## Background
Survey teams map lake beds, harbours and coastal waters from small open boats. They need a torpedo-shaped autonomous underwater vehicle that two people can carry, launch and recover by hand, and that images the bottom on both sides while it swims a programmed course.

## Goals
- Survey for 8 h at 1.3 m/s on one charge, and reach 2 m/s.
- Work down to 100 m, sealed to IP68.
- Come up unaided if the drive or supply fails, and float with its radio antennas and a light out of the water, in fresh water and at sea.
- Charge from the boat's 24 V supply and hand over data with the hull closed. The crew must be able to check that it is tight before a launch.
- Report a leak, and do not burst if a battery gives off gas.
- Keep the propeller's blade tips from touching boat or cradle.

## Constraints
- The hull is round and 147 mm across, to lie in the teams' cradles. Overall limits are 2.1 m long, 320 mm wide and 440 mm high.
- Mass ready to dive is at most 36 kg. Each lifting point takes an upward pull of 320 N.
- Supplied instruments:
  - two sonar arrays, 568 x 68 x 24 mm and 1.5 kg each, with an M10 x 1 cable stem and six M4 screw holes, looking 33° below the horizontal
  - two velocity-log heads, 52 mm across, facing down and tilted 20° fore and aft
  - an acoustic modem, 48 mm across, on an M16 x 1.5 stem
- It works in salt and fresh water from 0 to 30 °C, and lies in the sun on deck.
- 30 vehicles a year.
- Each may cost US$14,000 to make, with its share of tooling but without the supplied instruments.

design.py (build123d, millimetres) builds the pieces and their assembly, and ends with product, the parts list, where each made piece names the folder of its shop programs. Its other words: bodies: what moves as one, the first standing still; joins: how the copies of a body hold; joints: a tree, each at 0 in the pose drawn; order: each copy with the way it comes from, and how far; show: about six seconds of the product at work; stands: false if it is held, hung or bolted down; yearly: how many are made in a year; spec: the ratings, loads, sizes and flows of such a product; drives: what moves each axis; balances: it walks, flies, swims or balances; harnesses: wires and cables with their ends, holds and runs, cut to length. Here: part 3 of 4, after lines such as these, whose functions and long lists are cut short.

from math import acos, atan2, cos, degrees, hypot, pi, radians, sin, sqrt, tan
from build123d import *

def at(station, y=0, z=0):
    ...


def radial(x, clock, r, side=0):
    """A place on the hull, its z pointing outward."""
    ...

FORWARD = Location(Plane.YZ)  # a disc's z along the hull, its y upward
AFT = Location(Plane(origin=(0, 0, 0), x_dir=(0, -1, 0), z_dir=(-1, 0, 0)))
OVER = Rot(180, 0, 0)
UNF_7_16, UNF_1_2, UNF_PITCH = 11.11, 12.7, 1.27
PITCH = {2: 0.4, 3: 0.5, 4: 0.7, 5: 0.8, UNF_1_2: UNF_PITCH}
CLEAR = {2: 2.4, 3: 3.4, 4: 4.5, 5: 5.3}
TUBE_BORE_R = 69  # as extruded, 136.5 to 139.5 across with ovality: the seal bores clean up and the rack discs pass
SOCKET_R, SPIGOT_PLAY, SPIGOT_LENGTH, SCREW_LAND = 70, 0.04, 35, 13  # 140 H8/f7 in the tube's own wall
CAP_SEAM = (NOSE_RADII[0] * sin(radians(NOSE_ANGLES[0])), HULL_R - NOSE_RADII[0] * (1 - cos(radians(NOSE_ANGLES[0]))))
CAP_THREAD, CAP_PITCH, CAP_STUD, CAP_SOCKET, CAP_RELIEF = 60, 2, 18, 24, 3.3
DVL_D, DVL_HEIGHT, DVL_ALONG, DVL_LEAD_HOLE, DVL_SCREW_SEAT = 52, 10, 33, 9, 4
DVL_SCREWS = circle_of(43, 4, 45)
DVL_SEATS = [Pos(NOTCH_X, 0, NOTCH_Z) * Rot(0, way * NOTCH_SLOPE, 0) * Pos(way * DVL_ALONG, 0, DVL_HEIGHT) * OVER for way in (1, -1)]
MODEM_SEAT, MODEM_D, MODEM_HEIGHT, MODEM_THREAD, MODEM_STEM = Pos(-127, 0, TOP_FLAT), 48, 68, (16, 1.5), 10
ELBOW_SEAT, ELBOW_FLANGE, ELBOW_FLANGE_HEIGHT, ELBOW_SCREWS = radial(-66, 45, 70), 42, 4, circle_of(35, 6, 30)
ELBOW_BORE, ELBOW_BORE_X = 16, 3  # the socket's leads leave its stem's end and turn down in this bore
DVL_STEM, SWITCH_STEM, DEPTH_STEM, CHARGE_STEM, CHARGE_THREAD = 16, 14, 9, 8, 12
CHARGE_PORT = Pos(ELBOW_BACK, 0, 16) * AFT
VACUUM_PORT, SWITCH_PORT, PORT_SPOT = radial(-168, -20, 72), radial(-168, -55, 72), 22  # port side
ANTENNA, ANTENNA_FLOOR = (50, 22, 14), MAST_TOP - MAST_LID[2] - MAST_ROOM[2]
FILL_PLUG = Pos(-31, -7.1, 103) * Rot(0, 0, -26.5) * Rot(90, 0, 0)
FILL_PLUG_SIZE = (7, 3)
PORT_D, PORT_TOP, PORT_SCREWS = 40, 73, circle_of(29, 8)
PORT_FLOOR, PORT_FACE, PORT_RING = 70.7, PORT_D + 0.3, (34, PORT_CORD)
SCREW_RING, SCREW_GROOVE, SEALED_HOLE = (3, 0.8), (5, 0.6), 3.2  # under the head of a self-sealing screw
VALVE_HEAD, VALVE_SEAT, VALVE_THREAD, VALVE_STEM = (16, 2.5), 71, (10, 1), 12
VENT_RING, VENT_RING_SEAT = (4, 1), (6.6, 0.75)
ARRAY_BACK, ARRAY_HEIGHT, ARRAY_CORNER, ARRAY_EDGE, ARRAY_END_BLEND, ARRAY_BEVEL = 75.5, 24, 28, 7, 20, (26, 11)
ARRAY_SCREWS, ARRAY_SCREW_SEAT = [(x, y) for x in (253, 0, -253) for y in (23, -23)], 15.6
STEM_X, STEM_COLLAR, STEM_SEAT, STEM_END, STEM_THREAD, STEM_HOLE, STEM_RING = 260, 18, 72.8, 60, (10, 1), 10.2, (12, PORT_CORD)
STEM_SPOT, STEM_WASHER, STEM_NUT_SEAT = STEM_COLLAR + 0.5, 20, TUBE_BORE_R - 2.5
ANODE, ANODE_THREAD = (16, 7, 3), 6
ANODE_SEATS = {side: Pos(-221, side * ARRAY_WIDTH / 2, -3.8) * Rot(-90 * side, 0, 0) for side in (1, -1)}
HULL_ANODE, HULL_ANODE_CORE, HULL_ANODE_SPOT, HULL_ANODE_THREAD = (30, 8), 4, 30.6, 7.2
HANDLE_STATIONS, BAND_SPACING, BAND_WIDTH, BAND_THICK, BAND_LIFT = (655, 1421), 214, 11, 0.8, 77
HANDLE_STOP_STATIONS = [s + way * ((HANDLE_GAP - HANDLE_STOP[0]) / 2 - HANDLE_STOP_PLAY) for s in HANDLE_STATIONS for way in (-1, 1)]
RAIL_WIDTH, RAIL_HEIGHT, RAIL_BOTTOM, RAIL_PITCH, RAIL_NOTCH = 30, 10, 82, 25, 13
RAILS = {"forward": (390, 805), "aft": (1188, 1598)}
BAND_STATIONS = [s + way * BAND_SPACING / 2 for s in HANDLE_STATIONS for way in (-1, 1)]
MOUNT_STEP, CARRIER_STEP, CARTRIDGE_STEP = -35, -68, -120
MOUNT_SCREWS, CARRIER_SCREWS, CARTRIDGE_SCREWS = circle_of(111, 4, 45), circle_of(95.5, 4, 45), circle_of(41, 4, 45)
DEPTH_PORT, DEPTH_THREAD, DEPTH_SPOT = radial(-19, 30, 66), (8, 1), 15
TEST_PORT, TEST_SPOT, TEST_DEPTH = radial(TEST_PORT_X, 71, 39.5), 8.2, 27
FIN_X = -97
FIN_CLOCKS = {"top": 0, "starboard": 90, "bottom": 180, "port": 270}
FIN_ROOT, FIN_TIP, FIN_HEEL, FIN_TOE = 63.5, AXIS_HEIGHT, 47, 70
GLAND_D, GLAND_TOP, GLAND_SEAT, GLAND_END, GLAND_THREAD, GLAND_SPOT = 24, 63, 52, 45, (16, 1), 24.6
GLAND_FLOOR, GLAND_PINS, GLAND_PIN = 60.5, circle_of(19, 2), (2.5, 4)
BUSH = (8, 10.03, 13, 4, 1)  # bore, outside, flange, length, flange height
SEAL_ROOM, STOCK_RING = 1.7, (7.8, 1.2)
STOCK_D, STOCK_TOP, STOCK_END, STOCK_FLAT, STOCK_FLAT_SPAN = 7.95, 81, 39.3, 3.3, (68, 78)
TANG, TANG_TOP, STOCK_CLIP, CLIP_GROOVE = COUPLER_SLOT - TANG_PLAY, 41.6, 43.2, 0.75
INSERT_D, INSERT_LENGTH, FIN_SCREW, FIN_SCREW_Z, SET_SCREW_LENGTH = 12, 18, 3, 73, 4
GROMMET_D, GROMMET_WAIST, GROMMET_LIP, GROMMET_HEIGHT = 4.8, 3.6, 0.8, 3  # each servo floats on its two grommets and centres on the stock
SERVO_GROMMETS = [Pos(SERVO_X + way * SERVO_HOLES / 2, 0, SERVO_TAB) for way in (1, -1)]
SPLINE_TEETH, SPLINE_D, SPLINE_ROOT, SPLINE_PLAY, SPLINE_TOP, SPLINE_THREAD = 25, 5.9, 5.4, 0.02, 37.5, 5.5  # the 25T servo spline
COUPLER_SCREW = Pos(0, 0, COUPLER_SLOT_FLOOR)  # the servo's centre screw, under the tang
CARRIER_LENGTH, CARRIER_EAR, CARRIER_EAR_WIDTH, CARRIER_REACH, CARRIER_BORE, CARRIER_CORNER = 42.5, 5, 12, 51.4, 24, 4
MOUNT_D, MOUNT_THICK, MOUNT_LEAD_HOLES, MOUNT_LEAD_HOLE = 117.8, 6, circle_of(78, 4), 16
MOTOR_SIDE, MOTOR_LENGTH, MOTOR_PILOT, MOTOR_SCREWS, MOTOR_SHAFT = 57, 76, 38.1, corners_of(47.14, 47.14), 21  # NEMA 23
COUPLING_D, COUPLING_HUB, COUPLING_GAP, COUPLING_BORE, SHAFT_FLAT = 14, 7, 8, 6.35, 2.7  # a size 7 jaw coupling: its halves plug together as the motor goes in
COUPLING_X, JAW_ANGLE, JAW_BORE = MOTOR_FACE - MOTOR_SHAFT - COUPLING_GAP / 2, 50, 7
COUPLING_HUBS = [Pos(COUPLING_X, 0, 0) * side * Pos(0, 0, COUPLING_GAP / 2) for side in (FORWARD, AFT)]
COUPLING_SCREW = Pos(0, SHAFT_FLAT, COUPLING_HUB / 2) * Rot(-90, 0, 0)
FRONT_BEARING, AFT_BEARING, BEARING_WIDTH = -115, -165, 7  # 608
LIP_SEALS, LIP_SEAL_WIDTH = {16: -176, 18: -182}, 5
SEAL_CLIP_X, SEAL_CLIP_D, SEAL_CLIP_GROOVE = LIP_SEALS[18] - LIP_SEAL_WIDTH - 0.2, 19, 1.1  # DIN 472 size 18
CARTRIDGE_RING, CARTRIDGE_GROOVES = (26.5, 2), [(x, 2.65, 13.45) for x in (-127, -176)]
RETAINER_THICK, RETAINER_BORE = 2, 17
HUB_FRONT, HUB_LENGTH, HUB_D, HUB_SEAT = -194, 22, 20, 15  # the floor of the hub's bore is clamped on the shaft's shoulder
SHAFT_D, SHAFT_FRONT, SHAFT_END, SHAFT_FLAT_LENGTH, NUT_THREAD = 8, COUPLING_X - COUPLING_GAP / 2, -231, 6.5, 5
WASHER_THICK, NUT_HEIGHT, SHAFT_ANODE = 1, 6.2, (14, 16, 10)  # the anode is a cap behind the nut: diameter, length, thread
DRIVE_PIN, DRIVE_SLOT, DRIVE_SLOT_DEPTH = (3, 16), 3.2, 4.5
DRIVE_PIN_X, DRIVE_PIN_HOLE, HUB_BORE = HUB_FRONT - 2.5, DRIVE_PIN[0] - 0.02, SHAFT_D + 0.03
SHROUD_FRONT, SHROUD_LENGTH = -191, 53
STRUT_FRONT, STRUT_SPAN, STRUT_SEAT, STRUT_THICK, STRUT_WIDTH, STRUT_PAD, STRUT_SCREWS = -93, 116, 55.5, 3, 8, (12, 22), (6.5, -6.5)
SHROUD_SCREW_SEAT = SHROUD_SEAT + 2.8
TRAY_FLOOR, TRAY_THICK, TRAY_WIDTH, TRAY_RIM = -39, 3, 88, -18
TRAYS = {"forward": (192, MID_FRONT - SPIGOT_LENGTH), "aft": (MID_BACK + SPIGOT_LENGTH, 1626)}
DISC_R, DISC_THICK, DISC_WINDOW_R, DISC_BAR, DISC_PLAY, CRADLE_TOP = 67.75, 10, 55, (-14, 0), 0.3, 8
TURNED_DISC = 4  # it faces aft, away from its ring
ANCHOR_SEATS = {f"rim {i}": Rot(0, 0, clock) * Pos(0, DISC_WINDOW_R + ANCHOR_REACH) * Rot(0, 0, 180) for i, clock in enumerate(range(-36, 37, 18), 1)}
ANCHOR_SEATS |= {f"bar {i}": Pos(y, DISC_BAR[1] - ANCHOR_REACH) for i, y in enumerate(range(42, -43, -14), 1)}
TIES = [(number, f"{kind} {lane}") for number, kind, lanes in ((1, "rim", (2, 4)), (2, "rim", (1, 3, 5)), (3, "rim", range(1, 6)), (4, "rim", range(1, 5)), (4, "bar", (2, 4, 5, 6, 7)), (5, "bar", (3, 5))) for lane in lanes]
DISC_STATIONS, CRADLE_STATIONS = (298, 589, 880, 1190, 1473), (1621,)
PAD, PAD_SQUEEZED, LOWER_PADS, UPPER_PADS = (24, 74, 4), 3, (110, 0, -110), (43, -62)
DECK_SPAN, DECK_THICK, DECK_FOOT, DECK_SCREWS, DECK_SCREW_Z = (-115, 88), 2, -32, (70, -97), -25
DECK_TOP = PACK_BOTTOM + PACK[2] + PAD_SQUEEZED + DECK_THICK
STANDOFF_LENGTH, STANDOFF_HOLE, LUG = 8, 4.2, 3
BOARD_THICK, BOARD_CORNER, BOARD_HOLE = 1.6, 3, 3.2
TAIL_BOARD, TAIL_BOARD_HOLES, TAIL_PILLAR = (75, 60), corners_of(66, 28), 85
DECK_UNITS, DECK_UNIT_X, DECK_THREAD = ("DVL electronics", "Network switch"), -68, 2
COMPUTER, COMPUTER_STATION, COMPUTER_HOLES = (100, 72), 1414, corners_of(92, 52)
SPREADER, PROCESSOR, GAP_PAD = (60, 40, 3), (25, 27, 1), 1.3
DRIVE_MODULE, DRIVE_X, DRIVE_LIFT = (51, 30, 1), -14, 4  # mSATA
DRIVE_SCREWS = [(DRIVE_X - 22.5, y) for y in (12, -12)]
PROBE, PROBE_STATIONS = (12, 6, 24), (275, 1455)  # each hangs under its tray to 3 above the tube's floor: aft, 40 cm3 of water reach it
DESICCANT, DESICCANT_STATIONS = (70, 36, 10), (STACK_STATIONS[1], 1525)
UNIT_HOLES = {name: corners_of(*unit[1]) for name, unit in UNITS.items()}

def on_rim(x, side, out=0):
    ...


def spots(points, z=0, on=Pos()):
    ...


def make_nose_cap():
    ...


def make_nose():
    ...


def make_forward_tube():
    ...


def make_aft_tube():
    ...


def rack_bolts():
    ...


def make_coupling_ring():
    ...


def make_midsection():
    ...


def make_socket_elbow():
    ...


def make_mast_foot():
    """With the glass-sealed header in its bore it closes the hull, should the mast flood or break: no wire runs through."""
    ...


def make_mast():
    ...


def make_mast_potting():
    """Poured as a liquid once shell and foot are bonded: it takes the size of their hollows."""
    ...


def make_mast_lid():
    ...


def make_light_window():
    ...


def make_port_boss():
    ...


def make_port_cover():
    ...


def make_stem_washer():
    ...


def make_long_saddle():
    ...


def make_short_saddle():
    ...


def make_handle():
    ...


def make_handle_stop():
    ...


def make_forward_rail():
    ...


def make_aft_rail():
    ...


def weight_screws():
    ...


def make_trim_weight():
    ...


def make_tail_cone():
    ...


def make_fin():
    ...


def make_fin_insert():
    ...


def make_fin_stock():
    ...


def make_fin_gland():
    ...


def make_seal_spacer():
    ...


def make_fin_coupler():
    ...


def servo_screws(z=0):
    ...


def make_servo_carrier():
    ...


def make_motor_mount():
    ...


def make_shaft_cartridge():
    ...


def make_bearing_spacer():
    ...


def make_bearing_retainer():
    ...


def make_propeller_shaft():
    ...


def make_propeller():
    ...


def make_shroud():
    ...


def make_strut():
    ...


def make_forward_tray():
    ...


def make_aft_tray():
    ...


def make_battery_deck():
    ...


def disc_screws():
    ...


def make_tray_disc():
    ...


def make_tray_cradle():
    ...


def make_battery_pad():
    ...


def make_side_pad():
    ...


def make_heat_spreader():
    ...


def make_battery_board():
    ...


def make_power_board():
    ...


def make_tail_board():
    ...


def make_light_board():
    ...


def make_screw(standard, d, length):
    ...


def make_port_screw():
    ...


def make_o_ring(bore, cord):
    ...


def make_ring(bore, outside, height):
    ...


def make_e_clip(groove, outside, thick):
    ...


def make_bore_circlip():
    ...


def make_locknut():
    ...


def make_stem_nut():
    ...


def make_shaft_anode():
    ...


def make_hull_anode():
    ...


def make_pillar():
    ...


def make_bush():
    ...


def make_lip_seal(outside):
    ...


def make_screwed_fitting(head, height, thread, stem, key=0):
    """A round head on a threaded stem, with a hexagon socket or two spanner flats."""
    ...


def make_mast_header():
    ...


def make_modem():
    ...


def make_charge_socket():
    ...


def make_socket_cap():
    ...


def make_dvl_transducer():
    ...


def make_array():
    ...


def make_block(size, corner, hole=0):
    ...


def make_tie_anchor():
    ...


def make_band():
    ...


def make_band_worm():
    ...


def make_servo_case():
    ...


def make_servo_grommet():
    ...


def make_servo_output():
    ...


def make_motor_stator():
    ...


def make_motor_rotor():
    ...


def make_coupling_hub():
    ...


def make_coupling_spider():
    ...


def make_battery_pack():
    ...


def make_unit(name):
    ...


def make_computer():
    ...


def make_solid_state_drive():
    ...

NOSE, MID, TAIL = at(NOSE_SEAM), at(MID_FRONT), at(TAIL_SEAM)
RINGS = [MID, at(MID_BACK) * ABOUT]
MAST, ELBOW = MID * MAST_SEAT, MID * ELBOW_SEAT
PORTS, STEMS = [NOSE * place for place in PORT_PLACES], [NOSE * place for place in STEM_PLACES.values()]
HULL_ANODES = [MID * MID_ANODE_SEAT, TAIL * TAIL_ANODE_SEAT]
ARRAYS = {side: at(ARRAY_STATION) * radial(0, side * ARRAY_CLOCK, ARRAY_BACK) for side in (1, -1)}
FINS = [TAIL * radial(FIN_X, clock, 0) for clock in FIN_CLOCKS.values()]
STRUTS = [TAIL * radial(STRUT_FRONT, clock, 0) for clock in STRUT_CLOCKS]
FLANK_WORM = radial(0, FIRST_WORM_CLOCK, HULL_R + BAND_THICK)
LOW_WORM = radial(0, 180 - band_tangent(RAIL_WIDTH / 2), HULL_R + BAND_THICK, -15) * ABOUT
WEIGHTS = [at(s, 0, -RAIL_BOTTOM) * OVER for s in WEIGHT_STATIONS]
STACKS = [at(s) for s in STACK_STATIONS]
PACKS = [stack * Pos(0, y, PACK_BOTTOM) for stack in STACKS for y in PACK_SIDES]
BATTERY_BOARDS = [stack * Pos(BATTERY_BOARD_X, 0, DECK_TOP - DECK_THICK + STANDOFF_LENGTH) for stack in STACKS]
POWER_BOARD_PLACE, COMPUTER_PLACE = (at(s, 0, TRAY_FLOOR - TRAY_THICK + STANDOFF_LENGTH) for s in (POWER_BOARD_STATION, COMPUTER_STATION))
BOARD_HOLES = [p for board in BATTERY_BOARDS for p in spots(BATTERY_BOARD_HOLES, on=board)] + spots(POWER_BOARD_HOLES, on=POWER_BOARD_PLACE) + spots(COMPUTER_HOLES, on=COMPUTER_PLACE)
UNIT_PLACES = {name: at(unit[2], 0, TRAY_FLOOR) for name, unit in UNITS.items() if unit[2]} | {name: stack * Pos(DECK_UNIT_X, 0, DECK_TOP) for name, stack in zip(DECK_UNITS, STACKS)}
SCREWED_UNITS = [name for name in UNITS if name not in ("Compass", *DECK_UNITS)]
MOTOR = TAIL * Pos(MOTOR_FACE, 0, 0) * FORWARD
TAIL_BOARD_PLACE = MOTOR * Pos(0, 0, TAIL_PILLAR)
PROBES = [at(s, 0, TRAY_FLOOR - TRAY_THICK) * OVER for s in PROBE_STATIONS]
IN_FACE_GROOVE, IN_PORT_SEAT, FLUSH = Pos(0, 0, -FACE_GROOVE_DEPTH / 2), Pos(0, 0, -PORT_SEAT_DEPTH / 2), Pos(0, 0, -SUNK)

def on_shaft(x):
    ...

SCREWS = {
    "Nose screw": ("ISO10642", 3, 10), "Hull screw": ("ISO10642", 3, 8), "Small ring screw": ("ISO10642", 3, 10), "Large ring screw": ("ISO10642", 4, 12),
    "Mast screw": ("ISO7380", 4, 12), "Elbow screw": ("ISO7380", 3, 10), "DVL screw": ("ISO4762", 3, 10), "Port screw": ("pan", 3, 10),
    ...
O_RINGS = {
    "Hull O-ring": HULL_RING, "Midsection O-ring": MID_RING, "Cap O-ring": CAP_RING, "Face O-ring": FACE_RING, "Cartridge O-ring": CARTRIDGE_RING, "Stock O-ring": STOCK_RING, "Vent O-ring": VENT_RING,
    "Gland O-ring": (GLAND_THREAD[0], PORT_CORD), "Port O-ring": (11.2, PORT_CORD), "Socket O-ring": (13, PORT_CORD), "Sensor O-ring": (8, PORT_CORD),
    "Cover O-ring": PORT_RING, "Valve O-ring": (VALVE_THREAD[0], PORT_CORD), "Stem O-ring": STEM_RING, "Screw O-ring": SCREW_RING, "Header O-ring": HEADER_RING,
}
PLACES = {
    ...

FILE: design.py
    "Socket elbow": [ELBOW],
    "Charge socket": [ELBOW * CHARGE_PORT],
    "Socket cap": [ELBOW * CHARGE_PORT * Pos(0, 0, 6)],
    "Socket O-ring": [ELBOW * CHARGE_PORT * IN_PORT_SEAT],
    "Elbow screw": spots(ELBOW_SCREWS, ELBOW_FLANGE_HEIGHT, ELBOW),
    "Vacuum plug": [MID * VACUUM_PORT],
    "Magnetic switch": [MID * SWITCH_PORT],
    "Port O-ring": [MID * port * IN_PORT_SEAT for port in (VACUUM_PORT, SWITCH_PORT)],
    "DVL transducer": [MID * seat for seat in DVL_SEATS],
    "DVL screw": [p for seat in DVL_SEATS for p in spots(DVL_SCREWS, DVL_SCREW_SEAT, MID * seat)],
    "Face O-ring": [seat * IN_FACE_GROOVE for seat in (MID * DVL_SEATS[0], MID * DVL_SEATS[1], MID * MODEM_SEAT, MAST, ELBOW * Pos(ELBOW_BORE_X, 0, 0))],
    "Port boss": PORTS,
    "Port cover": PORTS,
    "Cover O-ring": [port * Pos(0, 0, PORT_FLOOR) * OVER * IN_PORT_SEAT for port in PORTS],
    "Port screw": [p for port in PORTS for p in spots(PORT_SCREWS, PORT_TOP, port)],
    "Screw O-ring": [p for port in PORTS for p in spots(PORT_SCREWS, PORT_TOP + SCREW_GROOVE[1] / 2, port)],
    "Relief valve": [PORTS[0] * Pos(0, 0, VALVE_SEAT)],
    "Vent plug": [PORTS[1] * Pos(0, 0, VALVE_SEAT)],
    "Valve O-ring": [port * Pos(0, 0, VALVE_SEAT) * IN_PORT_SEAT for port in PORTS],
    "Vent O-ring": [TAIL * TEST_PORT * Pos(0, 0, -VENT_RING_SEAT[1] / 2)],
    "Long saddle": list(ARRAYS.values()),
    "Short saddle": list(ARRAYS.values()),
    "Starboard array": [ARRAYS[1]],
    "Port array": [ARRAYS[-1]],
    "Array screw": [p for array in ARRAYS.values() for p in spots(ARRAY_SCREWS, ARRAY_SCREW_SEAT, array)],
    "Stem O-ring": [stem * Pos(0, 0, STEM_SEAT) * OVER * IN_PORT_SEAT for stem in STEMS],
    "Stem washer": STEMS,
    "Stem nut": [stem * Pos(0, 0, STEM_NUT_SEAT) * OVER for stem in STEMS],
    "Hull anode": HULL_ANODES,
    "Hull anode screw": [seat * Pos(0, 0, HULL_ANODE_CORE) for seat in HULL_ANODES],
    "Anode": [ARRAYS[side] * seat for side, seat in ANODE_SEATS.items()],
    "Anode screw": [ARRAYS[side] * seat * Pos(0, 0, ANODE[2]) for side, seat in ANODE_SEATS.items()],
    "Handle": [at(s) for s in HANDLE_STATIONS],
    "Handle stop": [at(s) for s in HANDLE_STOP_STATIONS],
    "Band": [at(s) for s in BAND_STATIONS],
    "Band worm": [at(s) * (LOW_WORM if i else FLANK_WORM) * Rot(90, 0, 0) for i, s in enumerate(BAND_STATIONS)],
    "Forward rail": [at(RAILS["forward"][0], 0, -RAIL_BOTTOM)],
    "Aft rail": [at(RAILS["aft"][0], 0, -RAIL_BOTTOM)],
    "Trim weight": WEIGHTS,
    "Weight screw": [weight * place * FLUSH for weight in WEIGHTS for place in weight_screws()],
    "Tail cone": [TAIL],
    "Top fin": [FINS[0]],
    "Fin": FINS[1:],
    "Fin insert": [f * Pos(0, 0, FIN_ROOT) for f in FINS],
    "Fin set screw": [f * Pos(0, STOCK_FLAT + SET_SCREW_LENGTH, FIN_SCREW_Z) * Rot(-90, 0, 0) for f in FINS],
    "Fin stock": FINS,
    "Stock clip": [f * Pos(0, 0, STOCK_CLIP) for f in FINS],
    "Fin gland": FINS,
    "Gland O-ring": [f * Pos(0, 0, GLAND_SEAT) * IN_PORT_SEAT for f in FINS],
    "Fin bush": [f * place for f in FINS for place in (Pos(0, 0, GLAND_END) * OVER, Pos(0, 0, GLAND_FLOOR))],
    "Stock O-ring": [f * Pos(0, 0, z) for f in FINS for z in (GLAND_END + BUSH[3] + SEAL_ROOM / 2, GLAND_FLOOR - BUSH[3] - SEAL_ROOM / 2)],
    "Seal spacer": [f * Pos(0, 0, GLAND_END + BUSH[3] + SEAL_ROOM) for f in FINS],
    "Fin coupler": FINS,
    "Coupler screw": [f * COUPLER_SCREW * FLUSH for f in FINS],
    "Servo case": FINS,
    "Servo grommet": [f * place for f in FINS for place in SERVO_GROMMETS],
    "Servo output": FINS,
    "Servo carrier": [TAIL * Pos(CARRIER_STEP, 0, 0)],
    "Servo screw": [TAIL * Pos(CARRIER_STEP, 0, 0) * place for place in servo_screws(GROMMET_HEIGHT)],
    "Carrier screw": spots(CARRIER_SCREWS, CARRIER_STEP + CARRIER_EAR, TAIL * FORWARD),
    "Shaft cartridge": [TAIL],
    "Cartridge O-ring": [on_shaft(groove[0]) for groove in CARTRIDGE_GROOVES],
    "Bearing outer ring": [on_shaft(FRONT_BEARING), on_shaft(AFT_BEARING)],
    "Bearing inner ring": [on_shaft(FRONT_BEARING), on_shaft(AFT_BEARING)],
    "Bearing spacer": [on_shaft(FRONT_BEARING - BEARING_WIDTH)],
    "Bearing retainer": [on_shaft(FRONT_BEARING + RETAINER_THICK)],
    "Cartridge screw": spots(CARTRIDGE_SCREWS, FRONT_BEARING + RETAINER_THICK, TAIL * FORWARD),
    "Inner lip seal": [on_shaft(LIP_SEALS[16])],
    "Outer lip seal": [on_shaft(LIP_SEALS[18])],
    "Propeller shaft": [TAIL],
    "Shaft clip": [on_shaft(FRONT_BEARING + 0.9)],
    "Drive pin": [TAIL * Pos(DRIVE_PIN_X, 0, -DRIVE_PIN[1] / 2)],
    "Propeller": [on_shaft(HUB_FRONT)],
    "Propeller washer": [on_shaft(HUB_FRONT - HUB_LENGTH)],
    "Propeller nut": [on_shaft(HUB_FRONT - HUB_LENGTH - WASHER_THICK)],
    "Shaft anode": [on_shaft(HUB_FRONT - HUB_LENGTH - WASHER_THICK - NUT_HEIGHT)],
    "Seal circlip": [on_shaft(SEAL_CLIP_X - 0.05)],
    "Coupling hub": [TAIL * hub for hub in COUPLING_HUBS],
    "Coupling spider": [on_shaft(COUPLING_X)],
    "Coupling set screw": [TAIL * hub * COUPLING_SCREW * Pos(0, 0, SET_SCREW_LENGTH) for hub in COUPLING_HUBS],
    "Motor mount": [MOTOR * Pos(0, 0, -MOUNT_THICK)],
    "Motor stator": [MOTOR],
    "Motor rotor": [MOTOR],
    "Motor screw": [place * OVER for place in spots(MOTOR_SCREWS, -MOUNT_THICK, MOTOR)],
    "Mount screw": spots(MOUNT_SCREWS, on=MOTOR),
    "Pillar": spots(TAIL_BOARD_HOLES, on=MOTOR),
    "Tail board": [TAIL_BOARD_PLACE],
    "Depth sensor": [TAIL * DEPTH_PORT],
    "Sensor O-ring": [TAIL * DEPTH_PORT * IN_PORT_SEAT],
    "Test port screw": [TAIL * TEST_PORT],
    "Shroud": [TAIL * Pos(SHROUD_FRONT, 0, 0)],
    "Strut": [strut * Pos(0, 0, STRUT_SEAT) for strut in STRUTS],
    "Strut screw": [strut * Pos(0, y, STRUT_SEAT + STRUT_THICK) for strut in STRUTS for y in STRUT_SCREWS],
    "Shroud screw": [strut * Pos(-STRUT_SPAN, y, SHROUD_SCREW_SEAT) for strut in STRUTS for y in STRUT_SCREWS],
    "Forward tray": [at(TRAYS["forward"][0])],
    "Aft tray": [at(TRAYS["aft"][0])],
    "Tray disc": [at(s) * (FORWARD if number == TURNED_DISC else AFT) for number, s in enumerate(DISC_STATIONS, 1)],
    "Tray cradle": [at(s) * FORWARD for s in CRADLE_STATIONS],
    "Tie anchor": [at(DISC_STATIONS[number - 1]) * FORWARD * ANCHOR_SEATS[lane] * Rot(0, 180 * (number == TURNED_DISC), 0) * Pos(0, 0, DISC_THICK / 2) for number, lane in TIES],
    "Disc screw": [at(s) * FORWARD * place for s in DISC_STATIONS + CRADLE_STATIONS for place in disc_screws()],
    "Rack bolt": [p for ring, ear in zip(RINGS, (TRAY_THICK, 0)) for p in spots(rack_bolts(), SPIGOT_LENGTH + DISC_THICK + ear, ring * FORWARD)],
    "Battery pack": PACKS,
    "Battery pad": [stack * Pos(x, 0, z) for row, z in ((LOWER_PADS, TRAY_FLOOR), (UPPER_PADS, DECK_TOP - DECK_THICK - PAD[2])) for stack in STACKS for x in row],
    "Side pad": [stack * on_rim(0, side, -TRAY_THICK) * OVER for stack in STACKS for side in (1, -1)],
    "Battery deck": STACKS,
    "Deck screw": [stack * on_rim(x, side, DECK_THICK) for stack in STACKS for x in DECK_SCREWS for side in (1, -1)],
    "Battery board": BATTERY_BOARDS,
    "Power board": [POWER_BOARD_PLACE],
    "Computer": [COMPUTER_PLACE],
    "Solid state drive": [COMPUTER_PLACE * Pos(0, 0, DRIVE_LIFT)],
    "Drive screw": spots(DRIVE_SCREWS, DRIVE_LIFT + DRIVE_MODULE[2], COMPUTER_PLACE),
    "Heat spreader": [at(COMPUTER_STATION, 0, TRAY_FLOOR)],
    "Gap pad": [at(COMPUTER_STATION, 0, TRAY_FLOOR + SPREADER[2])],
    "Standoff": [hole * Pos(0, 0, -STANDOFF_LENGTH) for hole in BOARD_HOLES],
    "Board screw": [hole * Pos(0, 0, BOARD_THICK) for hole in BOARD_HOLES + spots(TAIL_BOARD_HOLES, on=TAIL_BOARD_PLACE)],
    "Compass": [UNIT_PLACES["Compass"]],
    "Sonar electronics": [UNIT_PLACES["Sonar electronics"]],
    "DVL electronics": [UNIT_PLACES["DVL electronics"]],
    "Network switch": [UNIT_PLACES["Network switch"]],
    "48 V converter": [UNIT_PLACES["48 V converter"]],
    "Motor driver": [UNIT_PLACES["Motor driver"]],
    "Unit screw": [p for name in SCREWED_UNITS for p in spots(UNIT_HOLES[name], LUG, UNIT_PLACES[name])],
    "Small unit screw": [p for name in DECK_UNITS for p in spots(UNIT_HOLES[name], LUG, UNIT_PLACES[name])],

    "Compass screw": spots(UNIT_HOLES["Compass"], LUG, UNIT_PLACES["Compass"]),
    "Leak probe": PROBES,
    "Desiccant bag": [at(s, 0, TRAY_FLOOR - TRAY_THICK) * OVER for s in DESICCANT_STATIONS],
}

if __name__ == "__main__":
    screw = {name: make_screw(*size) for name, size in SCREWS.items()}
    o_ring = {name: make_o_ring(*size) for name, size in O_RINGS.items()}
    fin, array, valve = make_fin(), make_array(), make_screwed_fitting(*VALVE_HEAD, VALVE_THREAD[0], VALVE_STEM, 5)

    def copies(piece, places):
        return [place * piece for place in places]

    assembly = Compound(children=[
        PLACES["Midsection"][0] * make_midsection(),  # Midsection-1
        *copies(make_coupling_ring(), PLACES["Coupling ring"]),  # Coupling ring
        PLACES["Forward tube"][0] * make_forward_tube(),  # Forward tube-1
        PLACES["Aft tube"][0] * make_aft_tube(),  # Aft tube-1
        PLACES["Nose"][0] * make_nose(),  # Nose-1
        PLACES["Nose cap"][0] * make_nose_cap(),  # Nose cap-1
        PLACES["Cap O-ring"][0] * o_ring["Cap O-ring"],  # Cap O-ring-1
        *copies(o_ring["Hull O-ring"], PLACES["Hull O-ring"]),  # Hull O-ring
        *copies(o_ring["Midsection O-ring"], PLACES["Midsection O-ring"]),  # Midsection O-ring
        *copies(screw["Nose screw"], PLACES["Nose screw"]),  # Nose screw
        *copies(screw["Hull screw"], PLACES["Hull screw"]),  # Hull screw
        *copies(screw["Small ring screw"], PLACES["Small ring screw"]),  # Small ring screw
        *copies(screw["Large ring screw"], PLACES["Large ring screw"]),  # Large ring screw
        PLACES["Mast foot"][0] * make_mast_foot(),  # Mast foot-1
        PLACES["Mast header"][0] * make_mast_header(),  # Mast header-1
        *copies(o_ring["Header O-ring"], PLACES["Header O-ring"]),  # Header O-ring
        PLACES["Mast"][0] * make_mast(),  # Mast-1
        PLACES["Mast potting"][0] * make_mast_potting(),  # Mast potting-1
        PLACES["Mast lid"][0] * make_mast_lid(),  # Mast lid-1
        PLACES["Antenna set"][0] * make_block(ANTENNA, 8),  # Antenna set-1
        *copies(make_light_board(), PLACES["Light board"]),  # Light board
        *copies(make_light_window(), PLACES["Light window"]),  # Light window
        PLACES["Mast plug"][0] * make_ring(0, *FILL_PLUG_SIZE),  # Mast plug-1
        *copies(screw["Mast screw"], PLACES["Mast screw"]),  # Mast screw
        PLACES["Acoustic modem"][0] * make_modem(),  # Acoustic modem-1
        PLACES["Socket elbow"][0] * make_socket_elbow(),  # Socket elbow-1
        PLACES["Charge socket"][0] * make_charge_socket(),  # Charge socket-1
        PLACES["Socket cap"][0] * make_socket_cap(),  # Socket cap-1
        PLACES["Socket O-ring"][0] * o_ring["Socket O-ring"],  # Socket O-ring-1
        *copies(screw["Elbow screw"], PLACES["Elbow screw"]),  # Elbow screw
        PLACES["Vacuum plug"][0] * make_screwed_fitting(20, 14, UNF_7_16, 10, 6),  # Vacuum plug-1
        PLACES["Magnetic switch"][0] * make_screwed_fitting(20, 6, UNF_7_16, SWITCH_STEM),  # Magnetic switch-1
        *copies(o_ring["Port O-ring"], PLACES["Port O-ring"]),  # Port O-ring
        *copies(make_dvl_transducer(), PLACES["DVL transducer"]),  # DVL transducer
        *copies(screw["DVL screw"], PLACES["DVL screw"]),  # DVL screw
        *copies(o_ring["Face O-ring"], PLACES["Face O-ring"]),  # Face O-ring
        *copies(make_port_boss(), PLACES["Port boss"]),  # Port boss
        *copies(make_port_cover(), PLACES["Port cover"]),  # Port cover
        *copies(o_ring["Cover O-ring"], PLACES["Cover O-ring"]),  # Cover O-ring
        *copies(make_port_screw(), PLACES["Port screw"]),  # Port screw
        *copies(o_ring["Screw O-ring"], PLACES["Screw O-ring"]),  # Screw O-ring
        PLACES["Relief valve"][0] * valve,  # Relief valve-1
        PLACES["Vent plug"][0] * valve,  # Vent plug-1
        *copies(o_ring["Valve O-ring"], PLACES["Valve O-ring"]),  # Valve O-ring
        PLACES["Vent O-ring"][0] * o_ring["Vent O-ring"],  # Vent O-ring-1
        *copies(make_long_saddle(), PLACES["Long saddle"]),  # Long saddle
        *copies(make_short_saddle(), PLACES["Short saddle"]),  # Short saddle
        PLACES["Starboard array"][0] * array,  # Starboard array-1
        PLACES["Port array"][0] * array,  # Port array-1
        *copies(screw["Array screw"], PLACES["Array screw"]),  # Array screw
        *copies(o_ring["Stem O-ring"], PLACES["Stem O-ring"]),  # Stem O-ring
        *copies(make_stem_washer(), PLACES["Stem washer"]),  # Stem washer
        *copies(make_stem_nut(), PLACES["Stem nut"]),  # Stem nut
        *copies(make_hull_anode(), PLACES["Hull anode"]),  # Hull anode
        *copies(screw["Hull anode screw"], PLACES["Hull anode screw"]),  # Hull anode screw
        *copies(make_block(ANODE, 3, CLEAR[3]), PLACES["Anode"]),  # Anode
        *copies(screw["Anode screw"], PLACES["Anode screw"]),  # Anode screw
        *copies(make_handle(), PLACES["Handle"]),  # Handle
        *copies(make_handle_stop(), PLACES["Handle stop"]),  # Handle stop
        *copies(make_band(), PLACES["Band"]),  # Band
        *copies(make_band_worm(), PLACES["Band worm"]),  # Band worm
        PLACES["Forward rail"][0] * make_forward_rail(),  # Forward rail-1
        PLACES["Aft rail"][0] * make_aft_rail(),  # Aft rail-1
        *copies(make_trim_weight(), PLACES["Trim weight"]),  # Trim weight
        *copies(screw["Weight screw"], PLACES["Weight screw"]),  # Weight screw
        PLACES["Tail cone"][0] * make_tail_cone(),  # Tail cone-1
        PLACES["Top fin"][0] * fin,  # Top fin-1
        *copies(fin, PLACES["Fin"]),  # Fin
        *copies(make_fin_insert(), PLACES["Fin insert"]),  # Fin insert
        *copies(screw["Fin set screw"], PLACES["Fin set screw"]),  # Fin set screw
        *copies(make_fin_stock(), PLACES["Fin stock"]),  # Fin stock
        *copies(make_e_clip(6, 12, 0.7), PLACES["Stock clip"]),  # Stock clip
        *copies(make_fin_gland(), PLACES["Fin gland"]),  # Fin gland
        *copies(o_ring["Gland O-ring"], PLACES["Gland O-ring"]),  # Gland O-ring
        *copies(make_bush(), PLACES["Fin bush"]),  # Fin bush
        *copies(o_ring["Stock O-ring"], PLACES["Stock O-ring"]),  # Stock O-ring
        *copies(make_seal_spacer(), PLACES["Seal spacer"]),  # Seal spacer
        *copies(make_fin_coupler(), PLACES["Fin coupler"]),  # Fin coupler
        *copies(screw["Coupler screw"], PLACES["Coupler screw"]),  # Coupler screw
        *copies(make_servo_case(), PLACES["Servo case"]),  # Servo case
        *copies(make_servo_grommet(), PLACES["Servo grommet"]),  # Servo grommet
        *copies(make_servo_output(), PLACES["Servo output"]),  # Servo output
        PLACES["Servo carrier"][0] * make_servo_carrier(),  # Servo carrier-1
        *copies(screw["Servo screw"], PLACES["Servo screw"]),  # Servo screw
        *copies(screw["Carrier screw"], PLACES["Carrier screw"]),  # Carrier screw
        PLACES["Shaft cartridge"][0] * make_shaft_cartridge(),  # Shaft cartridge-1
        *copies(o_ring["Cartridge O-ring"], PLACES["Cartridge O-ring"]),  # Cartridge O-ring
        *copies(make_ring(13, 22, BEARING_WIDTH), PLACES["Bearing outer ring"]),  # Bearing outer ring
        *copies(make_ring(SHAFT_D, 12.5, BEARING_WIDTH), PLACES["Bearing inner ring"]),  # Bearing inner ring
        PLACES["Bearing spacer"][0] * make_bearing_spacer(),  # Bearing spacer-1
        PLACES["Bearing retainer"][0] * make_bearing_retainer(),  # Bearing retainer-1
        *copies(screw["Cartridge screw"], PLACES["Cartridge screw"]),  # Cartridge screw
        PLACES["Inner lip seal"][0] * make_lip_seal(16),  # Inner lip seal-1
        PLACES["Outer lip seal"][0] * make_lip_seal(18),  # Outer lip seal-1
        PLACES["Propeller shaft"][0] * make_propeller_shaft(),  # Propeller shaft-1
        PLACES["Shaft clip"][0] * make_e_clip(7, 14, 0.9),  # Shaft clip-1
        PLACES["Drive pin"][0] * make_ring(0, *DRIVE_PIN),  # Drive pin-1
        PLACES["Propeller"][0] * make_propeller(),  # Propeller-1
        PLACES["Propeller washer"][0] * make_ring(5.3, 10, WASHER_THICK),  # Propeller washer-1
        PLACES["Propeller nut"][0] * make_locknut(),  # Propeller nut-1
        PLACES["Shaft anode"][0] * make_shaft_anode(),  # Shaft anode-1
        PLACES["Seal circlip"][0] * make_bore_circlip(),  # Seal circlip-1
        *copies(make_coupling_hub(), PLACES["Coupling hub"]),  # Coupling hub
        PLACES["Coupling spider"][0] * make_coupling_spider(),  # Coupling spider-1
        *copies(screw["Coupling set screw"], PLACES["Coupling set screw"]),  # Coupling set screw
        PLACES["Motor mount"][0] * make_motor_mount(),  # Motor mount-1
        PLACES["Motor stator"][0] * make_motor_stator(),  # Motor stator-1
        PLACES["Motor rotor"][0] * make_motor_rotor(),  # Motor rotor-1
        *copies(screw["Motor screw"], PLACES["Motor screw"]),  # Motor screw
        *copies(screw["Mount screw"], PLACES["Mount screw"]),  # Mount screw
        *copies(make_pillar(), PLACES["Pillar"]),  # Pillar
        PLACES["Tail board"][0] * make_tail_board(),  # Tail board-1
        PLACES["Depth sensor"][0] * make_screwed_fitting(14, 4.5, DEPTH_THREAD[0], DEPTH_STEM, 4),  # Depth sensor-1
        PLACES["Sensor O-ring"][0] * o_ring["Sensor O-ring"],  # Sensor O-ring-1
        PLACES["Test port screw"][0] * screw["Test port screw"],  # Test port screw-1
        PLACES["Shroud"][0] * make_shroud(),  # Shroud-1
        *copies(make_strut(), PLACES["Strut"]),  # Strut
        *copies(screw["Strut screw"], PLACES["Strut screw"]),  # Strut screw
        *copies(screw["Shroud screw"], PLACES["Shroud screw"]),  # Shroud screw
        PLACES["Forward tray"][0] * make_forward_tray(),  # Forward tray-1
        PLACES["Aft tray"][0] * make_aft_tray(),  # Aft tray-1
        *copies(make_tray_disc(), PLACES["Tray disc"]),  # Tray disc
        *copies(make_tray_cradle(), PLACES["Tray cradle"]),  # Tray cradle
        *copies(make_tie_anchor(), PLACES["Tie anchor"]),  # Tie anchor
        *copies(screw["Disc screw"], PLACES["Disc screw"]),  # Disc screw
        *copies(screw["Rack bolt"], PLACES["Rack bolt"]),  # Rack bolt
        *copies(make_battery_pack(), PLACES["Battery pack"]),  # Battery pack
        *copies(make_battery_pad(), PLACES["Battery pad"]),  # Battery pad
        *copies(make_side_pad(), PLACES["Side pad"]),  # Side pad
        *copies(make_battery_deck(), PLACES["Battery deck"]),  # Battery deck
        *copies(screw["Deck screw"], PLACES["Deck screw"]),  # Deck screw
        *copies(make_battery_board(), PLACES["Battery board"]),  # Battery board
        PLACES["Power board"][0] * make_power_board(),  # Power board-1
        PLACES["Computer"][0] * make_computer(),  # Computer-1
        PLACES["Solid state drive"][0] * make_solid_state_drive(),  # Solid state drive-1
        *copies(screw["Drive screw"], PLACES["Drive screw"]),  # Drive screw
        PLACES["Heat spreader"][0] * make_heat_spreader(),  # Heat spreader-1
        PLACES["Gap pad"][0] * make_block((*PROCESSOR[:2], GAP_PAD), 1),  # Gap pad-1
        *copies(make_ring(3, STANDOFF_HOLE, STANDOFF_LENGTH), PLACES["Standoff"]),  # Standoff
        *copies(screw["Board screw"], PLACES["Board screw"]),  # Board screw
        PLACES["Compass"][0] * make_unit("Compass"),  # Compass-1
        PLACES["Sonar electronics"][0] * make_unit("Sonar electronics"),  # Sonar electronics-1
        PLACES["DVL electronics"][0] * make_unit("DVL electronics"),  # DVL electronics-1
        PLACES["Network switch"][0] * make_unit("Network switch"),  # Network switch-1
        PLACES["48 V converter"][0] * make_unit("48 V converter"),  # 48 V converter-1
        PLACES["Motor driver"][0] * make_unit("Motor driver"),  # Motor driver-1
        *copies(screw["Unit screw"], PLACES["Unit screw"]),  # Unit screw
        *copies(screw["Small unit screw"], PLACES["Small unit screw"]),  # Small unit screw
        *copies(screw["Compass screw"], PLACES["Compass screw"]),  # Compass screw
        *copies(make_block(PROBE, 1), PLACES["Leak probe"]),  # Leak probe
        *copies(make_block(DESICCANT, 8), PLACES["Desiccant bag"]),  # Desiccant bag
    ])

# ---------------------------------------------------------------- parts list

ALUMINIUM, SHEET, ACETAL, STAINLESS = "aluminium 6061-T6", "aluminium 5052-H32", "acetal (POM)", "stainless steel 316"
ANODISED, BLACK = "black", "black plastic"  # the first is hard anodising, dyed black
MADE = {
    (ALUMINIUM, ANODISED): ["Midsection", "Tail cone", "Coupling ring", "Socket elbow", "Port boss", "Port cover", "Stem washer", "Long saddle", "Short saddle", "Handle stop", "Forward rail", "Aft rail", "Fin gland", "Shaft cartridge"],
    (ALUMINIUM, "white paint"): ["Forward tube", "Aft tube"],
    (ALUMINIUM, "#ff6a13 paint"): ["Mast foot"],
    (ALUMINIUM, "aluminium"): ["Motor mount", "Bearing spacer", "Fin coupler"],
    (SHEET, "aluminium"): ["Forward tray", "Aft tray", "Battery deck", "Heat spreader"],
    (ACETAL, BLACK): ["Nose", "Nose cap"],
    (ACETAL, "white plastic"): ["Servo carrier", "Tray disc", "Tray cradle"],
    (STAINLESS, "stainless steel"): ["Propeller shaft", "Fin stock", "Fin insert", "Seal spacer", "Bearing retainer", "Trim weight"],
    (STAINLESS, "black paint"): ["Strut"],
    ("phosphor bronze", "bronze"): ["Propeller"],
    ("PA12", "#ff6a13 paint"): ["Mast", "Mast lid"],
    ("PA12", "#ffd400 paint"): ["Fin"],
    ("PA12", BLACK): ["Shroud", "Handle"],
    ("acrylic", "clear"): ["Light window"],
    ("foam", "dark grey foam"): ["Battery pad", "Side pad"],
    ("FR4", "green"): ["Battery board", "Power board", "Tail board"],
    ("FR4", "black"): ["Light board"],
}


def thread(male, d, pitch, start, end):
    return {"male": male, "d": d, "pitch": pitch, "from": list(start), "to": list(end)}


def stem_thread(d, pitch, length):
    return thread(True, d, pitch, (0, 0, 0), (0, 0, -length))


def bought(name, finish, grams, *threads, **more):
    return {"bought": name, "finish": finish, "grams": grams, **({"threads": list(threads)} if threads else {}), **more}


SERVO_NAME = "mini servo 6 V 1.3 N m, metal gears 300:1, 25T spline, with potentiometer"
MOTOR_NAME = "brushless motor NEMA 23, 48 V 105 W, 0.5 N m at 2000 rpm, with Hall sensors"
BAND_NAME = "worm-drive band clamp 140-160 x 11, stainless 316, black sleeved"
ARRAY_THREAD = thread(True, *STEM_THREAD, (STEM_X, 0, TUBE_BORE_R - ARRAY_BACK), (STEM_X, 0, STEM_END - ARRAY_BACK))
pieces = {name: {"folder": name.lower().replace(" ", "_"), "material": material, "finish": finish} for (material, finish), names in MADE.items() for name in names}
pieces["Top fin"] = pieces["Fin"] | {"finish": "#ff8c1a paint"}
pieces["Nose cap"]["threads"] = [thread(True, CAP_THREAD, CAP_PITCH, (-CAP_RELIEF, 0, 0), (-CAP_STUD, 0, 0))]
pieces["Nose"]["threads"] = [thread(False, CAP_THREAD, CAP_PITCH, (CAP_SEAM[0], 0, 0), (CAP_SEAM[0] - CAP_STUD, 0, 0))]
pieces["Fin gland"]["threads"] = [thread(True, *GLAND_THREAD, (0, 0, GLAND_SEAT), (0, 0, GLAND_END))]
pieces["Tail cone"]["threads"] = [thread(False, *GLAND_THREAD, radial(FIN_X, clock, GLAND_SEAT).position, radial(FIN_X, clock, GLAND_END - 1).position) for clock in FIN_CLOCKS.values()]
pieces |= {name: {"bought": f"{standard} M{d}x{length}", "material": STAINLESS, "finish": "stainless steel"} for name, (standard, d, length) in SCREWS.items()}
pieces["Compass screw"] |= {"material": "brass C360", "finish": "brass"}
pieces["Small ring screw"]["finish"] = "blackened steel"
pieces["Port screw"] = bought("self-sealing pan-head socket screw M3x10, grooved under its head for an O-ring", "stainless steel", 0.8, stem_thread(3, PITCH[3], SCREWS["Port screw"][2]), material=STAINLESS)
pieces |= {name: {"bought": f"ORING {bore}x{cord}", "material": "rubber NBR", "finish": "black rubber"} for name, (bore, cord) in O_RINGS.items()}
pieces |= {name: {"bought": size, "material": STAINLESS, "finish": "stainless steel"} for name, size in {
    "Stock clip": "DIN6799 6", "Shaft clip": "DIN6799 7", "Drive pin": "ISO2338 3x16", "Propeller washer": "ISO7089 M5", "Propeller nut": "ISO7040 M5", "Stem nut": "ISO4035 M10x1", "Standoff": "STANDOFF M3x8"}.items()}
pieces |= {
    "Bearing outer ring": {"bought": "BEARING 608"},
    "Bearing inner ring": {"bought": "BEARING 608"},
    "Inner lip seal": bought("spring-loaded PTFE shaft seal 8x16x5", "dark grey plastic", 1.5, material="PTFE"),
    "Outer lip seal": bought("spring-loaded PTFE shaft seal 8x18x5", "dark grey plastic", 2, material="PTFE"),
    "Fin bush": bought("flanged polymer plain bearing 8x10x5", "#d8d0b0 plastic", 0.3, material=ACETAL),
    "Pillar": bought("hexagon pillar M3x85, male-female", "aluminium", 6, stem_thread(3, PITCH[3], 5), thread(False, 3, PITCH[3], (0, 0, TAIL_PILLAR), (0, 0, TAIL_PILLAR - 6))),
    "Servo case": bought(SERVO_NAME, "#8a1c1c paint", 36),
    "Servo grommet": bought("rubber mounting grommet with eyelet, for M2", "black rubber", 0.1, material="rubber NBR", flexible=True),
    "Servo output": bought(SERVO_NAME, "steel", 2, thread(False, 2, PITCH[2], (0, 0, SPLINE_TOP), (0, 0, SPLINE_TOP - SPLINE_THREAD))),
    "Motor stator": bought(MOTOR_NAME, "dark grey paint", 720, *[thread(False, 4, PITCH[4], (x, y, 0), (x, y, 9)) for x, y in MOTOR_SCREWS]),
    "Motor rotor": bought(MOTOR_NAME, "steel", 230),
    "Coupling hub": bought("jaw coupling hub, size 7, 6.35 bore, with a set screw's thread", "aluminium", 3, thread(False, 3, PITCH[3], (0, COUPLING_D / 2, COUPLING_HUB / 2), COUPLING_SCREW.position)),
    "Coupling spider": bought("jaw coupling spider, size 7, 98 Shore A, 2 N m", "red plastic", 0.6, material="TPU"),
    "Depth sensor": bought("pressure sensor 30 bar, 5 V, I2C, M8x1", "dark grey paint", 8, stem_thread(*DEPTH_THREAD, DEPTH_STEM), material=STAINLESS),
    "Vacuum plug": bought("vacuum port plug 7/16-20 UNF", ANODISED, 14, stem_thread(UNF_7_16, UNF_PITCH, 10)),
    "Relief valve": bought("pressure relief valve M10x1, opens outward at 0.2 bar, holds 30 bar from outside", ANODISED, 4, stem_thread(*VALVE_THREAD, VALVE_STEM)),
    "Vent plug": bought("vent plug M10x1", ANODISED, 4, stem_thread(*VALVE_THREAD, VALVE_STEM)),
    "Magnetic switch": bought("sealed latching magnetic reed switch 30 V 0.5 A, 7/16-20 UNF", ANODISED, 12, stem_thread(UNF_7_16, UNF_PITCH, SWITCH_STEM)),
    "Acoustic modem": bought("potted acoustic modem 12 V 2 W, RS-232, M16x1.5 stem", BLACK, 220, stem_thread(*MODEM_THREAD, MODEM_STEM)),
    "Charge socket": bought("wet-mate bulkhead socket, 6 pins, 24 V 5 A and Ethernet, 1/2-20 UNF", "stainless steel", 45, stem_thread(UNF_1_2, UNF_PITCH, 8), thread(True, 15.5, 1.5, (0, 0, 16), (0, 0, 6)), material=STAINLESS),
    "Socket cap": bought("pressure cap for the wet-mate socket", "stainless steel", 25, thread(False, 15.5, 1.5, (0, 0, 0), (0, 0, 12)), material=STAINLESS),
    "DVL transducer": bought("twin-beam Doppler transducer 1 MHz, 52 mm flange", "#4a1414 plastic", 60),
    "Antenna set": bought("combined GNSS and 2.4 GHz antenna", BLACK, 30),
    "Mast header": bought("hermetic glass-to-metal feedthrough 13 mm, 100 bar, two solid pins and two 50 ohm contacts, with leads on both faces", "stainless steel", 11, material=STAINLESS),
    "Mast potting": bought("clear polyurethane potting resin", "clear", 40),
    "Mast plug": bought("infrared reflector 7 mm", "grey plastic", 0.2),
    **{f"{side.title()} array": bought(f"side-scan sonar array 600/1600 kHz, {side}, aluminium back, potted M10x1 bulkhead stem", "#26221f plastic", 1500, ARRAY_THREAD) for side in ("starboard", "port")},
    "Anode": bought("zinc anode 16x7x3", "zinc", 2, material="zinc"),
    "Hull anode": bought("zinc disc anode 30x8, cast on a steel core", "zinc", 37, material="zinc"),
    "Shaft anode": bought("zinc cap anode 14x16, cast on a brass core M5 with a locking patch", "zinc", 15, thread(False, NUT_THREAD, PITCH[NUT_THREAD], (0, 0, 0), (0, 0, SHAFT_ANODE[2])), material="zinc"),
    "Seal circlip": bought("internal circlip DIN 472 18x1", "stainless steel", 0.7, material=STAINLESS, flexible=True),
    "Band": bought(BAND_NAME, "black paint", 28, material=STAINLESS, flexible=True),
    "Band worm": bought(BAND_NAME, "stainless steel", 12, material=STAINLESS),
    "Battery pack": bought("lithium-ion smart battery 14.4 V 6.6 Ah 95 Wh, with protection and thermistor", "#2456a6 plastic", 640),
    "Computer": bought("Pico-ITX computer, dual core 1.6 GHz, 12 V 8 W, with GNSS and wireless LAN", "green plastic", 90, *[thread(False, 2, PITCH[2], (x, y, DRIVE_LIFT), (x, y, 0)) for x, y in DRIVE_SCREWS]),
    "Solid state drive": bought("mSATA solid-state drive 256 GB", "#1c3c78 plastic", 7),
    "Compass": bought("tilt-compensated compass 5 V 0.2 W, I2C", BLACK, 15),
    "Sonar electronics": bought("side-scan sonar transceiver 12 V 12 W, Ethernet", "aluminium", 260),
    "DVL electronics": bought("Doppler velocity log electronics 12 V 3 W, RS-232", "aluminium", 70),
    "Network switch": bought("three-port Ethernet hub 12 V 1 W", BLACK, 35),
    "48 V converter": bought("DC-DC converter, 9-18 V to 48 V 3.2 A", "aluminium", 95),
    "Motor driver": bought("brushless motor driver 48 V, 3 A continuous, 6 A peak, with current limit", "dark grey paint", 70),
    "Gap pad": bought("self-adhesive thermal gap pad 25x27, 3 W/m K", "grey rubber", 2, material="silicone"),
    "Tie anchor": bought("push-in cable tie anchor with a split barbed pin, for a 4 mm hole", BLACK, 0.3, material="PA6"),
    "Leak probe": bought("leak probe with two electrodes", "#c8a030 plastic", 1),
    "Desiccant bag": bought("self-adhesive silica gel pack 20 g", "white plastic", 20),
}


def names(piece, first=1, last=None):
    return [f"{piece}-{i}" for i in range(first, (last or len(PLACES[piece])) + 1)]


def batch(piece, size, k):
    """The k-th lot of a piece's copies, counted from 1."""
    return names(piece, size * (k - 1) + 1, size * k)


def anchors(*discs):
    return [f"Tie anchor-{i}" for i, (number, _) in enumerate(TIES, 1) if number in discs]


FIN_NAMES = ["Top fin-1", *names("Fin")]
FIN_JOINTS = [f"{side} fin" for side in FIN_CLOCKS]
bodies = {"hull": ["Midsection-1"]}
for i, joint in enumerate(FIN_JOINTS, 1):
    bodies[joint] = [FIN_NAMES[i - 1], *(f"{piece}-{i}" for piece in ("Fin insert", "Fin set screw", "Fin stock", "Stock clip", "Fin coupler", "Coupler screw", "Servo output"))]
TURNING = ("Propeller", "Propeller shaft", "Drive pin", "Propeller washer", "Propeller nut", "Shaft anode", "Shaft clip", "Coupling hub", "Coupling spider", "Coupling set screw", "Motor rotor", "Bearing inner ring")
bodies["propeller"] = [copy for piece in TURNING for copy in names(piece)]

GLUED = {
    "Forward tube-1": [*names("Long saddle"), *names("Short saddle"), *batch("Handle stop", 2, 1)],
    "Aft tube-1": batch("Handle stop", 2, 2),
    "Mast foot-1": ["Mast-1", "Mast potting-1"],
    "Mast-1": ["Mast lid-1", "Antenna set-1", "Mast plug-1", *names("Light board"), *names("Light window")],
    "Forward tray-1": [*names("Battery pad", 1, 6), *names("Side pad"), "Desiccant bag-1", "Leak probe-1"],
    "Aft tray-1": ["Heat spreader-1", "Desiccant bag-2", "Leak probe-2"], "Heat spreader-1": ["Gap pad-1"],
    "Battery deck-1": names("Battery pad", 7, 8), "Battery deck-2": names("Battery pad", 9, 10),
    **{name: [f"Fin insert-{i}"] for i, name in enumerate(FIN_NAMES, 1)},
}
PRESSED = {
    "Shaft cartridge-1": ["Inner lip seal-1", "Outer lip seal-1"], "Propeller shaft-1": ["Drive pin-1"],
    "Battery deck-1": batch("Standoff", 4, 1), "Battery deck-2": batch("Standoff", 4, 2), "Aft tray-1": names("Standoff", 9),
    **{f"Fin gland-{i}": batch("Fin bush", 2, i) for i in range(1, 5)},
}
SNAPPED = {"Shaft cartridge-1": ["Seal circlip-1"], **{f"Tray disc-{i}": anchors(i) for i in range(1, 6)}, **{f"Servo case-{i}": batch("Servo grommet", 2, i) for i in range(1, 5)}}
CLAMPED = {f"Band-{i}": held for pair, held in (((1, 2), ["Forward tube-1", "Handle-1", "Forward rail-1"]), ((3, 4), ["Aft tube-1", "Handle-2", "Aft rail-1"])) for i in pair}
joins = [[copy, host, how] for how, table in (("glue", GLUED), ("press", PRESSED), ("snap", SNAPPED), ("clamp", CLAMPED)) for host, held in table.items() for copy in held]

# ---------------------------------------------------------------- order of assembly

AHEAD, ASTERN, ABOVE, BELOW = [1, 0, 0], [-1, 0, 0], [0, 0, 1], [0, 0, -1]


def point(place, x=0, y=0, z=0):
    return [round(v, 3) for v in (place * Pos(x, y, z)).position]


def heading(place, x=0, y=0, z=1):
    return [round(v, 6) for v in (place * Pos(x, y, z)).position - place.position]


def place_of(copy):
    piece, _, number = copy.rpartition("-")
    return PLACES[piece][int(number) - 1]


def put(copy, way=None, travel=40, *others):
    """One step; a copy comes down its own z unless a way is given."""
    return {"put": [copy, *others], "from": way or heading(place_of(copy)), "travel": travel}


def each(lot, way=None, travel=40):
    return [put(copy, way, travel) for copy in lot]


def group(name, first, steps, way, travel):
    return [{"group": name, "steps": [{"put": first}, *steps]}, put("@" + name, way, travel)]


def unit_steps(name):
    return [put(f"{name}-1", travel=110), *each(batch("Unit screw", 4, SCREWED_UNITS.index(name) + 1))]


def disc_steps(copy, number, way, travel):
    return [put(copy, way, travel), *each(batch("Disc screw", 2, number))]


def stack_steps(k):
    deck = group(f"deck {k}", [f"Battery deck-{k}"], each(batch("Standoff", 4, k) + batch("Battery pad", 2, 3 + k), BELOW, 80), ABOVE, 110)
    return [*each(batch("Side pad", 2, k) + batch("Battery pad", 3, k) + batch("Battery pack", 4, k), ABOVE, 110), *deck, *each(batch("Deck screw", 4, k)), put(f"Battery board-{k}"), *each([*batch("Board screw", 4, k), f"{DECK_UNITS[k - 1]}-1", *batch("Small unit screw", 4, k)])]


def gland_steps(i):
    inner, outer = batch("Fin bush", 2, i)
    lower, upper = batch("Stock O-ring", 2, i)
    steps = [*each([inner, lower, f"Seal spacer-{i}", upper, outer, f"Fin stock-{i}"]), put(f"Stock clip-{i}", ASTERN, 20)]
    return [put(f"Gland O-ring-{i}"), *group(f"gland {i}", [f"Fin gland-{i}"], steps, heading(FINS[i - 1]), 50)]


def servo_steps(i):
    servo = group(f"servo {i}", [f"Servo case-{i}", f"Servo output-{i}"], each(batch("Servo grommet", 2, i), travel=10), heading(place_of(f"Servo case-{i}")), 50)
    return [*servo, *each(batch("Servo screw", 2, i)), put(f"Fin coupler-{i}"), put(f"Coupler screw-{i}", travel=15)]


def fin_steps(i):
    return [*group(f"fin {i}", [FIN_NAMES[i - 1]], [put(f"Fin insert-{i}", heading(FINS[i - 1], z=-1))], heading(FINS[i - 1]), 40), put(f"Fin set screw-{i}", travel=15)]


def from_inside(copy, place):
    """Through the forward tube's open end, then outward against its wall."""
    return {"put": [copy], "path": [heading(place, z=-25), [150, 0, 0]]}


def port_steps(k, fitting):
    cover = group(f"cover {k}", [f"Port cover-{k}"], each([f"Cover O-ring-{k}", f"Valve O-ring-{k}", fitting]), heading(PORTS[k - 1]), 40)
    return [*cover, from_inside(f"Port boss-{k}", PORTS[k - 1]), *each(batch("Screw O-ring", 8, k) + batch("Port screw", 8, k))]


def array_steps(k, side):
    """The saddles are bonded while screwed to their array, with its stem drawn down on the tube."""
    saddles = each([f"Long saddle-{k}", f"Short saddle-{k}"], heading(STEMS[k - 1], z=-1))
    array = group(f"{side} array", [f"{side.title()} array-1"], saddles + each([*batch("Array screw", 6, k), f"Stem O-ring-{k}", f"Anode-{k}", f"Anode screw-{k}"]), heading(STEMS[k - 1]), 40)
    return [*array, from_inside(f"Stem washer-{k}", STEMS[k - 1]), from_inside(f"Stem nut-{k}", STEMS[k - 1])]


def handle_steps(k, rail_name):
    # Each worm comes riveted to its band and is only closed over the free end here
    bands = [step for band, worm in zip(batch("Band", 2, k), batch("Band worm", 2, k)) for step in ({"put": [band], "in_place": "threaded"}, put(worm, heading(place_of(worm), 0, 1, 0), 20))]
    return [put(f"Handle-{k}"), put(rail_name, BELOW), *bands]


FOUR = range(1, 5)
header_steps = group("header", ["Mast header-1"], [put("Header O-ring-1", BELOW), put("Header O-ring-2")], ABOVE, 50)
mast_steps = [
    *group("foot", ["Mast foot-1"], header_steps, BELOW, 40), *each(["Antenna set-1", *names("Light board"), *names("Light window")]), put("Mast plug-1", heading(MAST * FILL_PLUG)),
    {"put": ["Mast potting-1"], "in_place": "poured"}, put("Mast lid-1"),
]
midsection_steps = [
    {"put": ["Midsection-1"]},
    *each(names("Face O-ring", 1, 5) + names("DVL transducer") + names("DVL screw") + ["Acoustic modem-1"] + names("Port O-ring") + ["Vacuum plug-1", "Magnetic switch-1"]),
    put("Socket elbow-1"), *each([*names("Elbow screw"), "Socket O-ring-1", "Charge socket-1", "Socket cap-1", "Hull anode-1", "Hull anode screw-1"]),
    *group("mast", ["Mast-1"], mast_steps, ABOVE, 60), *each(names("Mast screw"), travel=20),
]
for k, way in ((1, AHEAD), (2, ASTERN)):
    seals = each(batch("Hull O-ring", 2, k), way) + each(batch("Midsection O-ring", 2, k), [-v for v in way])
    midsection_steps += group(f"ring {k}", [f"Coupling ring-{k}"], seals, way, 50) + each(batch("Large ring screw", 6, k) + batch("Small ring screw", 6, k), travel=15)
forward_rack_steps = [
    *disc_steps("Tray disc-2", 2, AHEAD, 420), *disc_steps("Tray disc-3", 3, ASTERN, 30), *disc_steps("Tray disc-1", 1, AHEAD, 140),
    *stack_steps(1), *stack_steps(2), *unit_steps("Sonar electronics"),
    *each(["Compass-1", *names("Compass screw"), "Leak probe-1", "Desiccant bag-1"]), *each(anchors(1, 2, 3), travel=12),
]
aft_rack_steps = [
    *each(names("Standoff", 9), BELOW), *disc_steps("Tray disc-4", 4, AHEAD, 30), *disc_steps("Tray disc-5", 5, ASTERN, 180), *disc_steps("Tray cradle-1", 6, ASTERN, 30),
    *each(["Power board-1", *batch("Board screw", 4, 3), "Heat spreader-1", "Gap pad-1", "Computer-1", *batch("Board screw", 4, 4), "Solid state drive-1", *names("Drive screw"), "Desiccant bag-2"]),
    *unit_steps("48 V converter"), *unit_steps("Motor driver"), *each(anchors(4, 5), travel=12), put("Leak probe-2"),
]
forward_tube_steps = [*each(batch("Handle stop", 2, 1)), *port_steps(1, "Relief valve-1"), *port_steps(2, "Vent plug-1"), *array_steps(1, "starboard"), *array_steps(2, "port")]
cartridge_steps = [
    put("Bearing outer ring-2", AHEAD, 70, "Bearing inner ring-2"), put("Bearing spacer-1", AHEAD, 70),
    *group("shaft", ["Propeller shaft-1"], [put("Bearing outer ring-1", AHEAD, 80, "Bearing inner ring-1"), put("Shaft clip-1", heading(on_shaft(0), -1, 0, 0), 20)], AHEAD, 130),
    *each(["Inner lip seal-1", "Outer lip seal-1", "Seal circlip-1", *names("Cartridge O-ring")], travel=110), put("Drive pin-1"),
    put("Coupling hub-2", AHEAD), put("Coupling set screw-2"), put("Coupling spider-1", AHEAD),
]
motor_steps = [
    put("Motor stator-1", None, 40, "Motor rotor-1"), *each(names("Motor screw")), put("Coupling hub-1", ASTERN), put("Coupling set screw-1"),
    *each([*names("Pillar"), "Tail board-1", *batch("Board screw", 4, 5)]),
]
tail_steps = [
    *group("cartridge", ["Shaft cartridge-1"], cartridge_steps, AHEAD, 280), *each(["Bearing retainer-1", *names("Cartridge screw")], AHEAD, 180), put("Vent O-ring-1"), put("Test port screw-1"),
    *(step for i in FOUR for step in gland_steps(i)),
    *group("servos", ["Servo carrier-1"], [step for i in FOUR for step in servo_steps(i)], AHEAD, 160), *each(names("Carrier screw"), travel=130),
    *group("motor", ["Motor mount-1"], motor_steps, AHEAD, 120), *each(names("Mount screw"), travel=100), put("Sensor O-ring-1"), put("Depth sensor-1"),
    *each(["Propeller-1", "Propeller washer-1", "Propeller nut-1", "Shaft anode-1", "Hull anode-2", "Hull anode screw-2", *names("Strut"), *names("Strut screw")]), put("Shroud-1", ASTERN, 60), *each(names("Shroud screw")),
    *(step for i in FOUR for step in fin_steps(i)), *each(batch("Hull O-ring", 2, 4), AHEAD, 60),
]
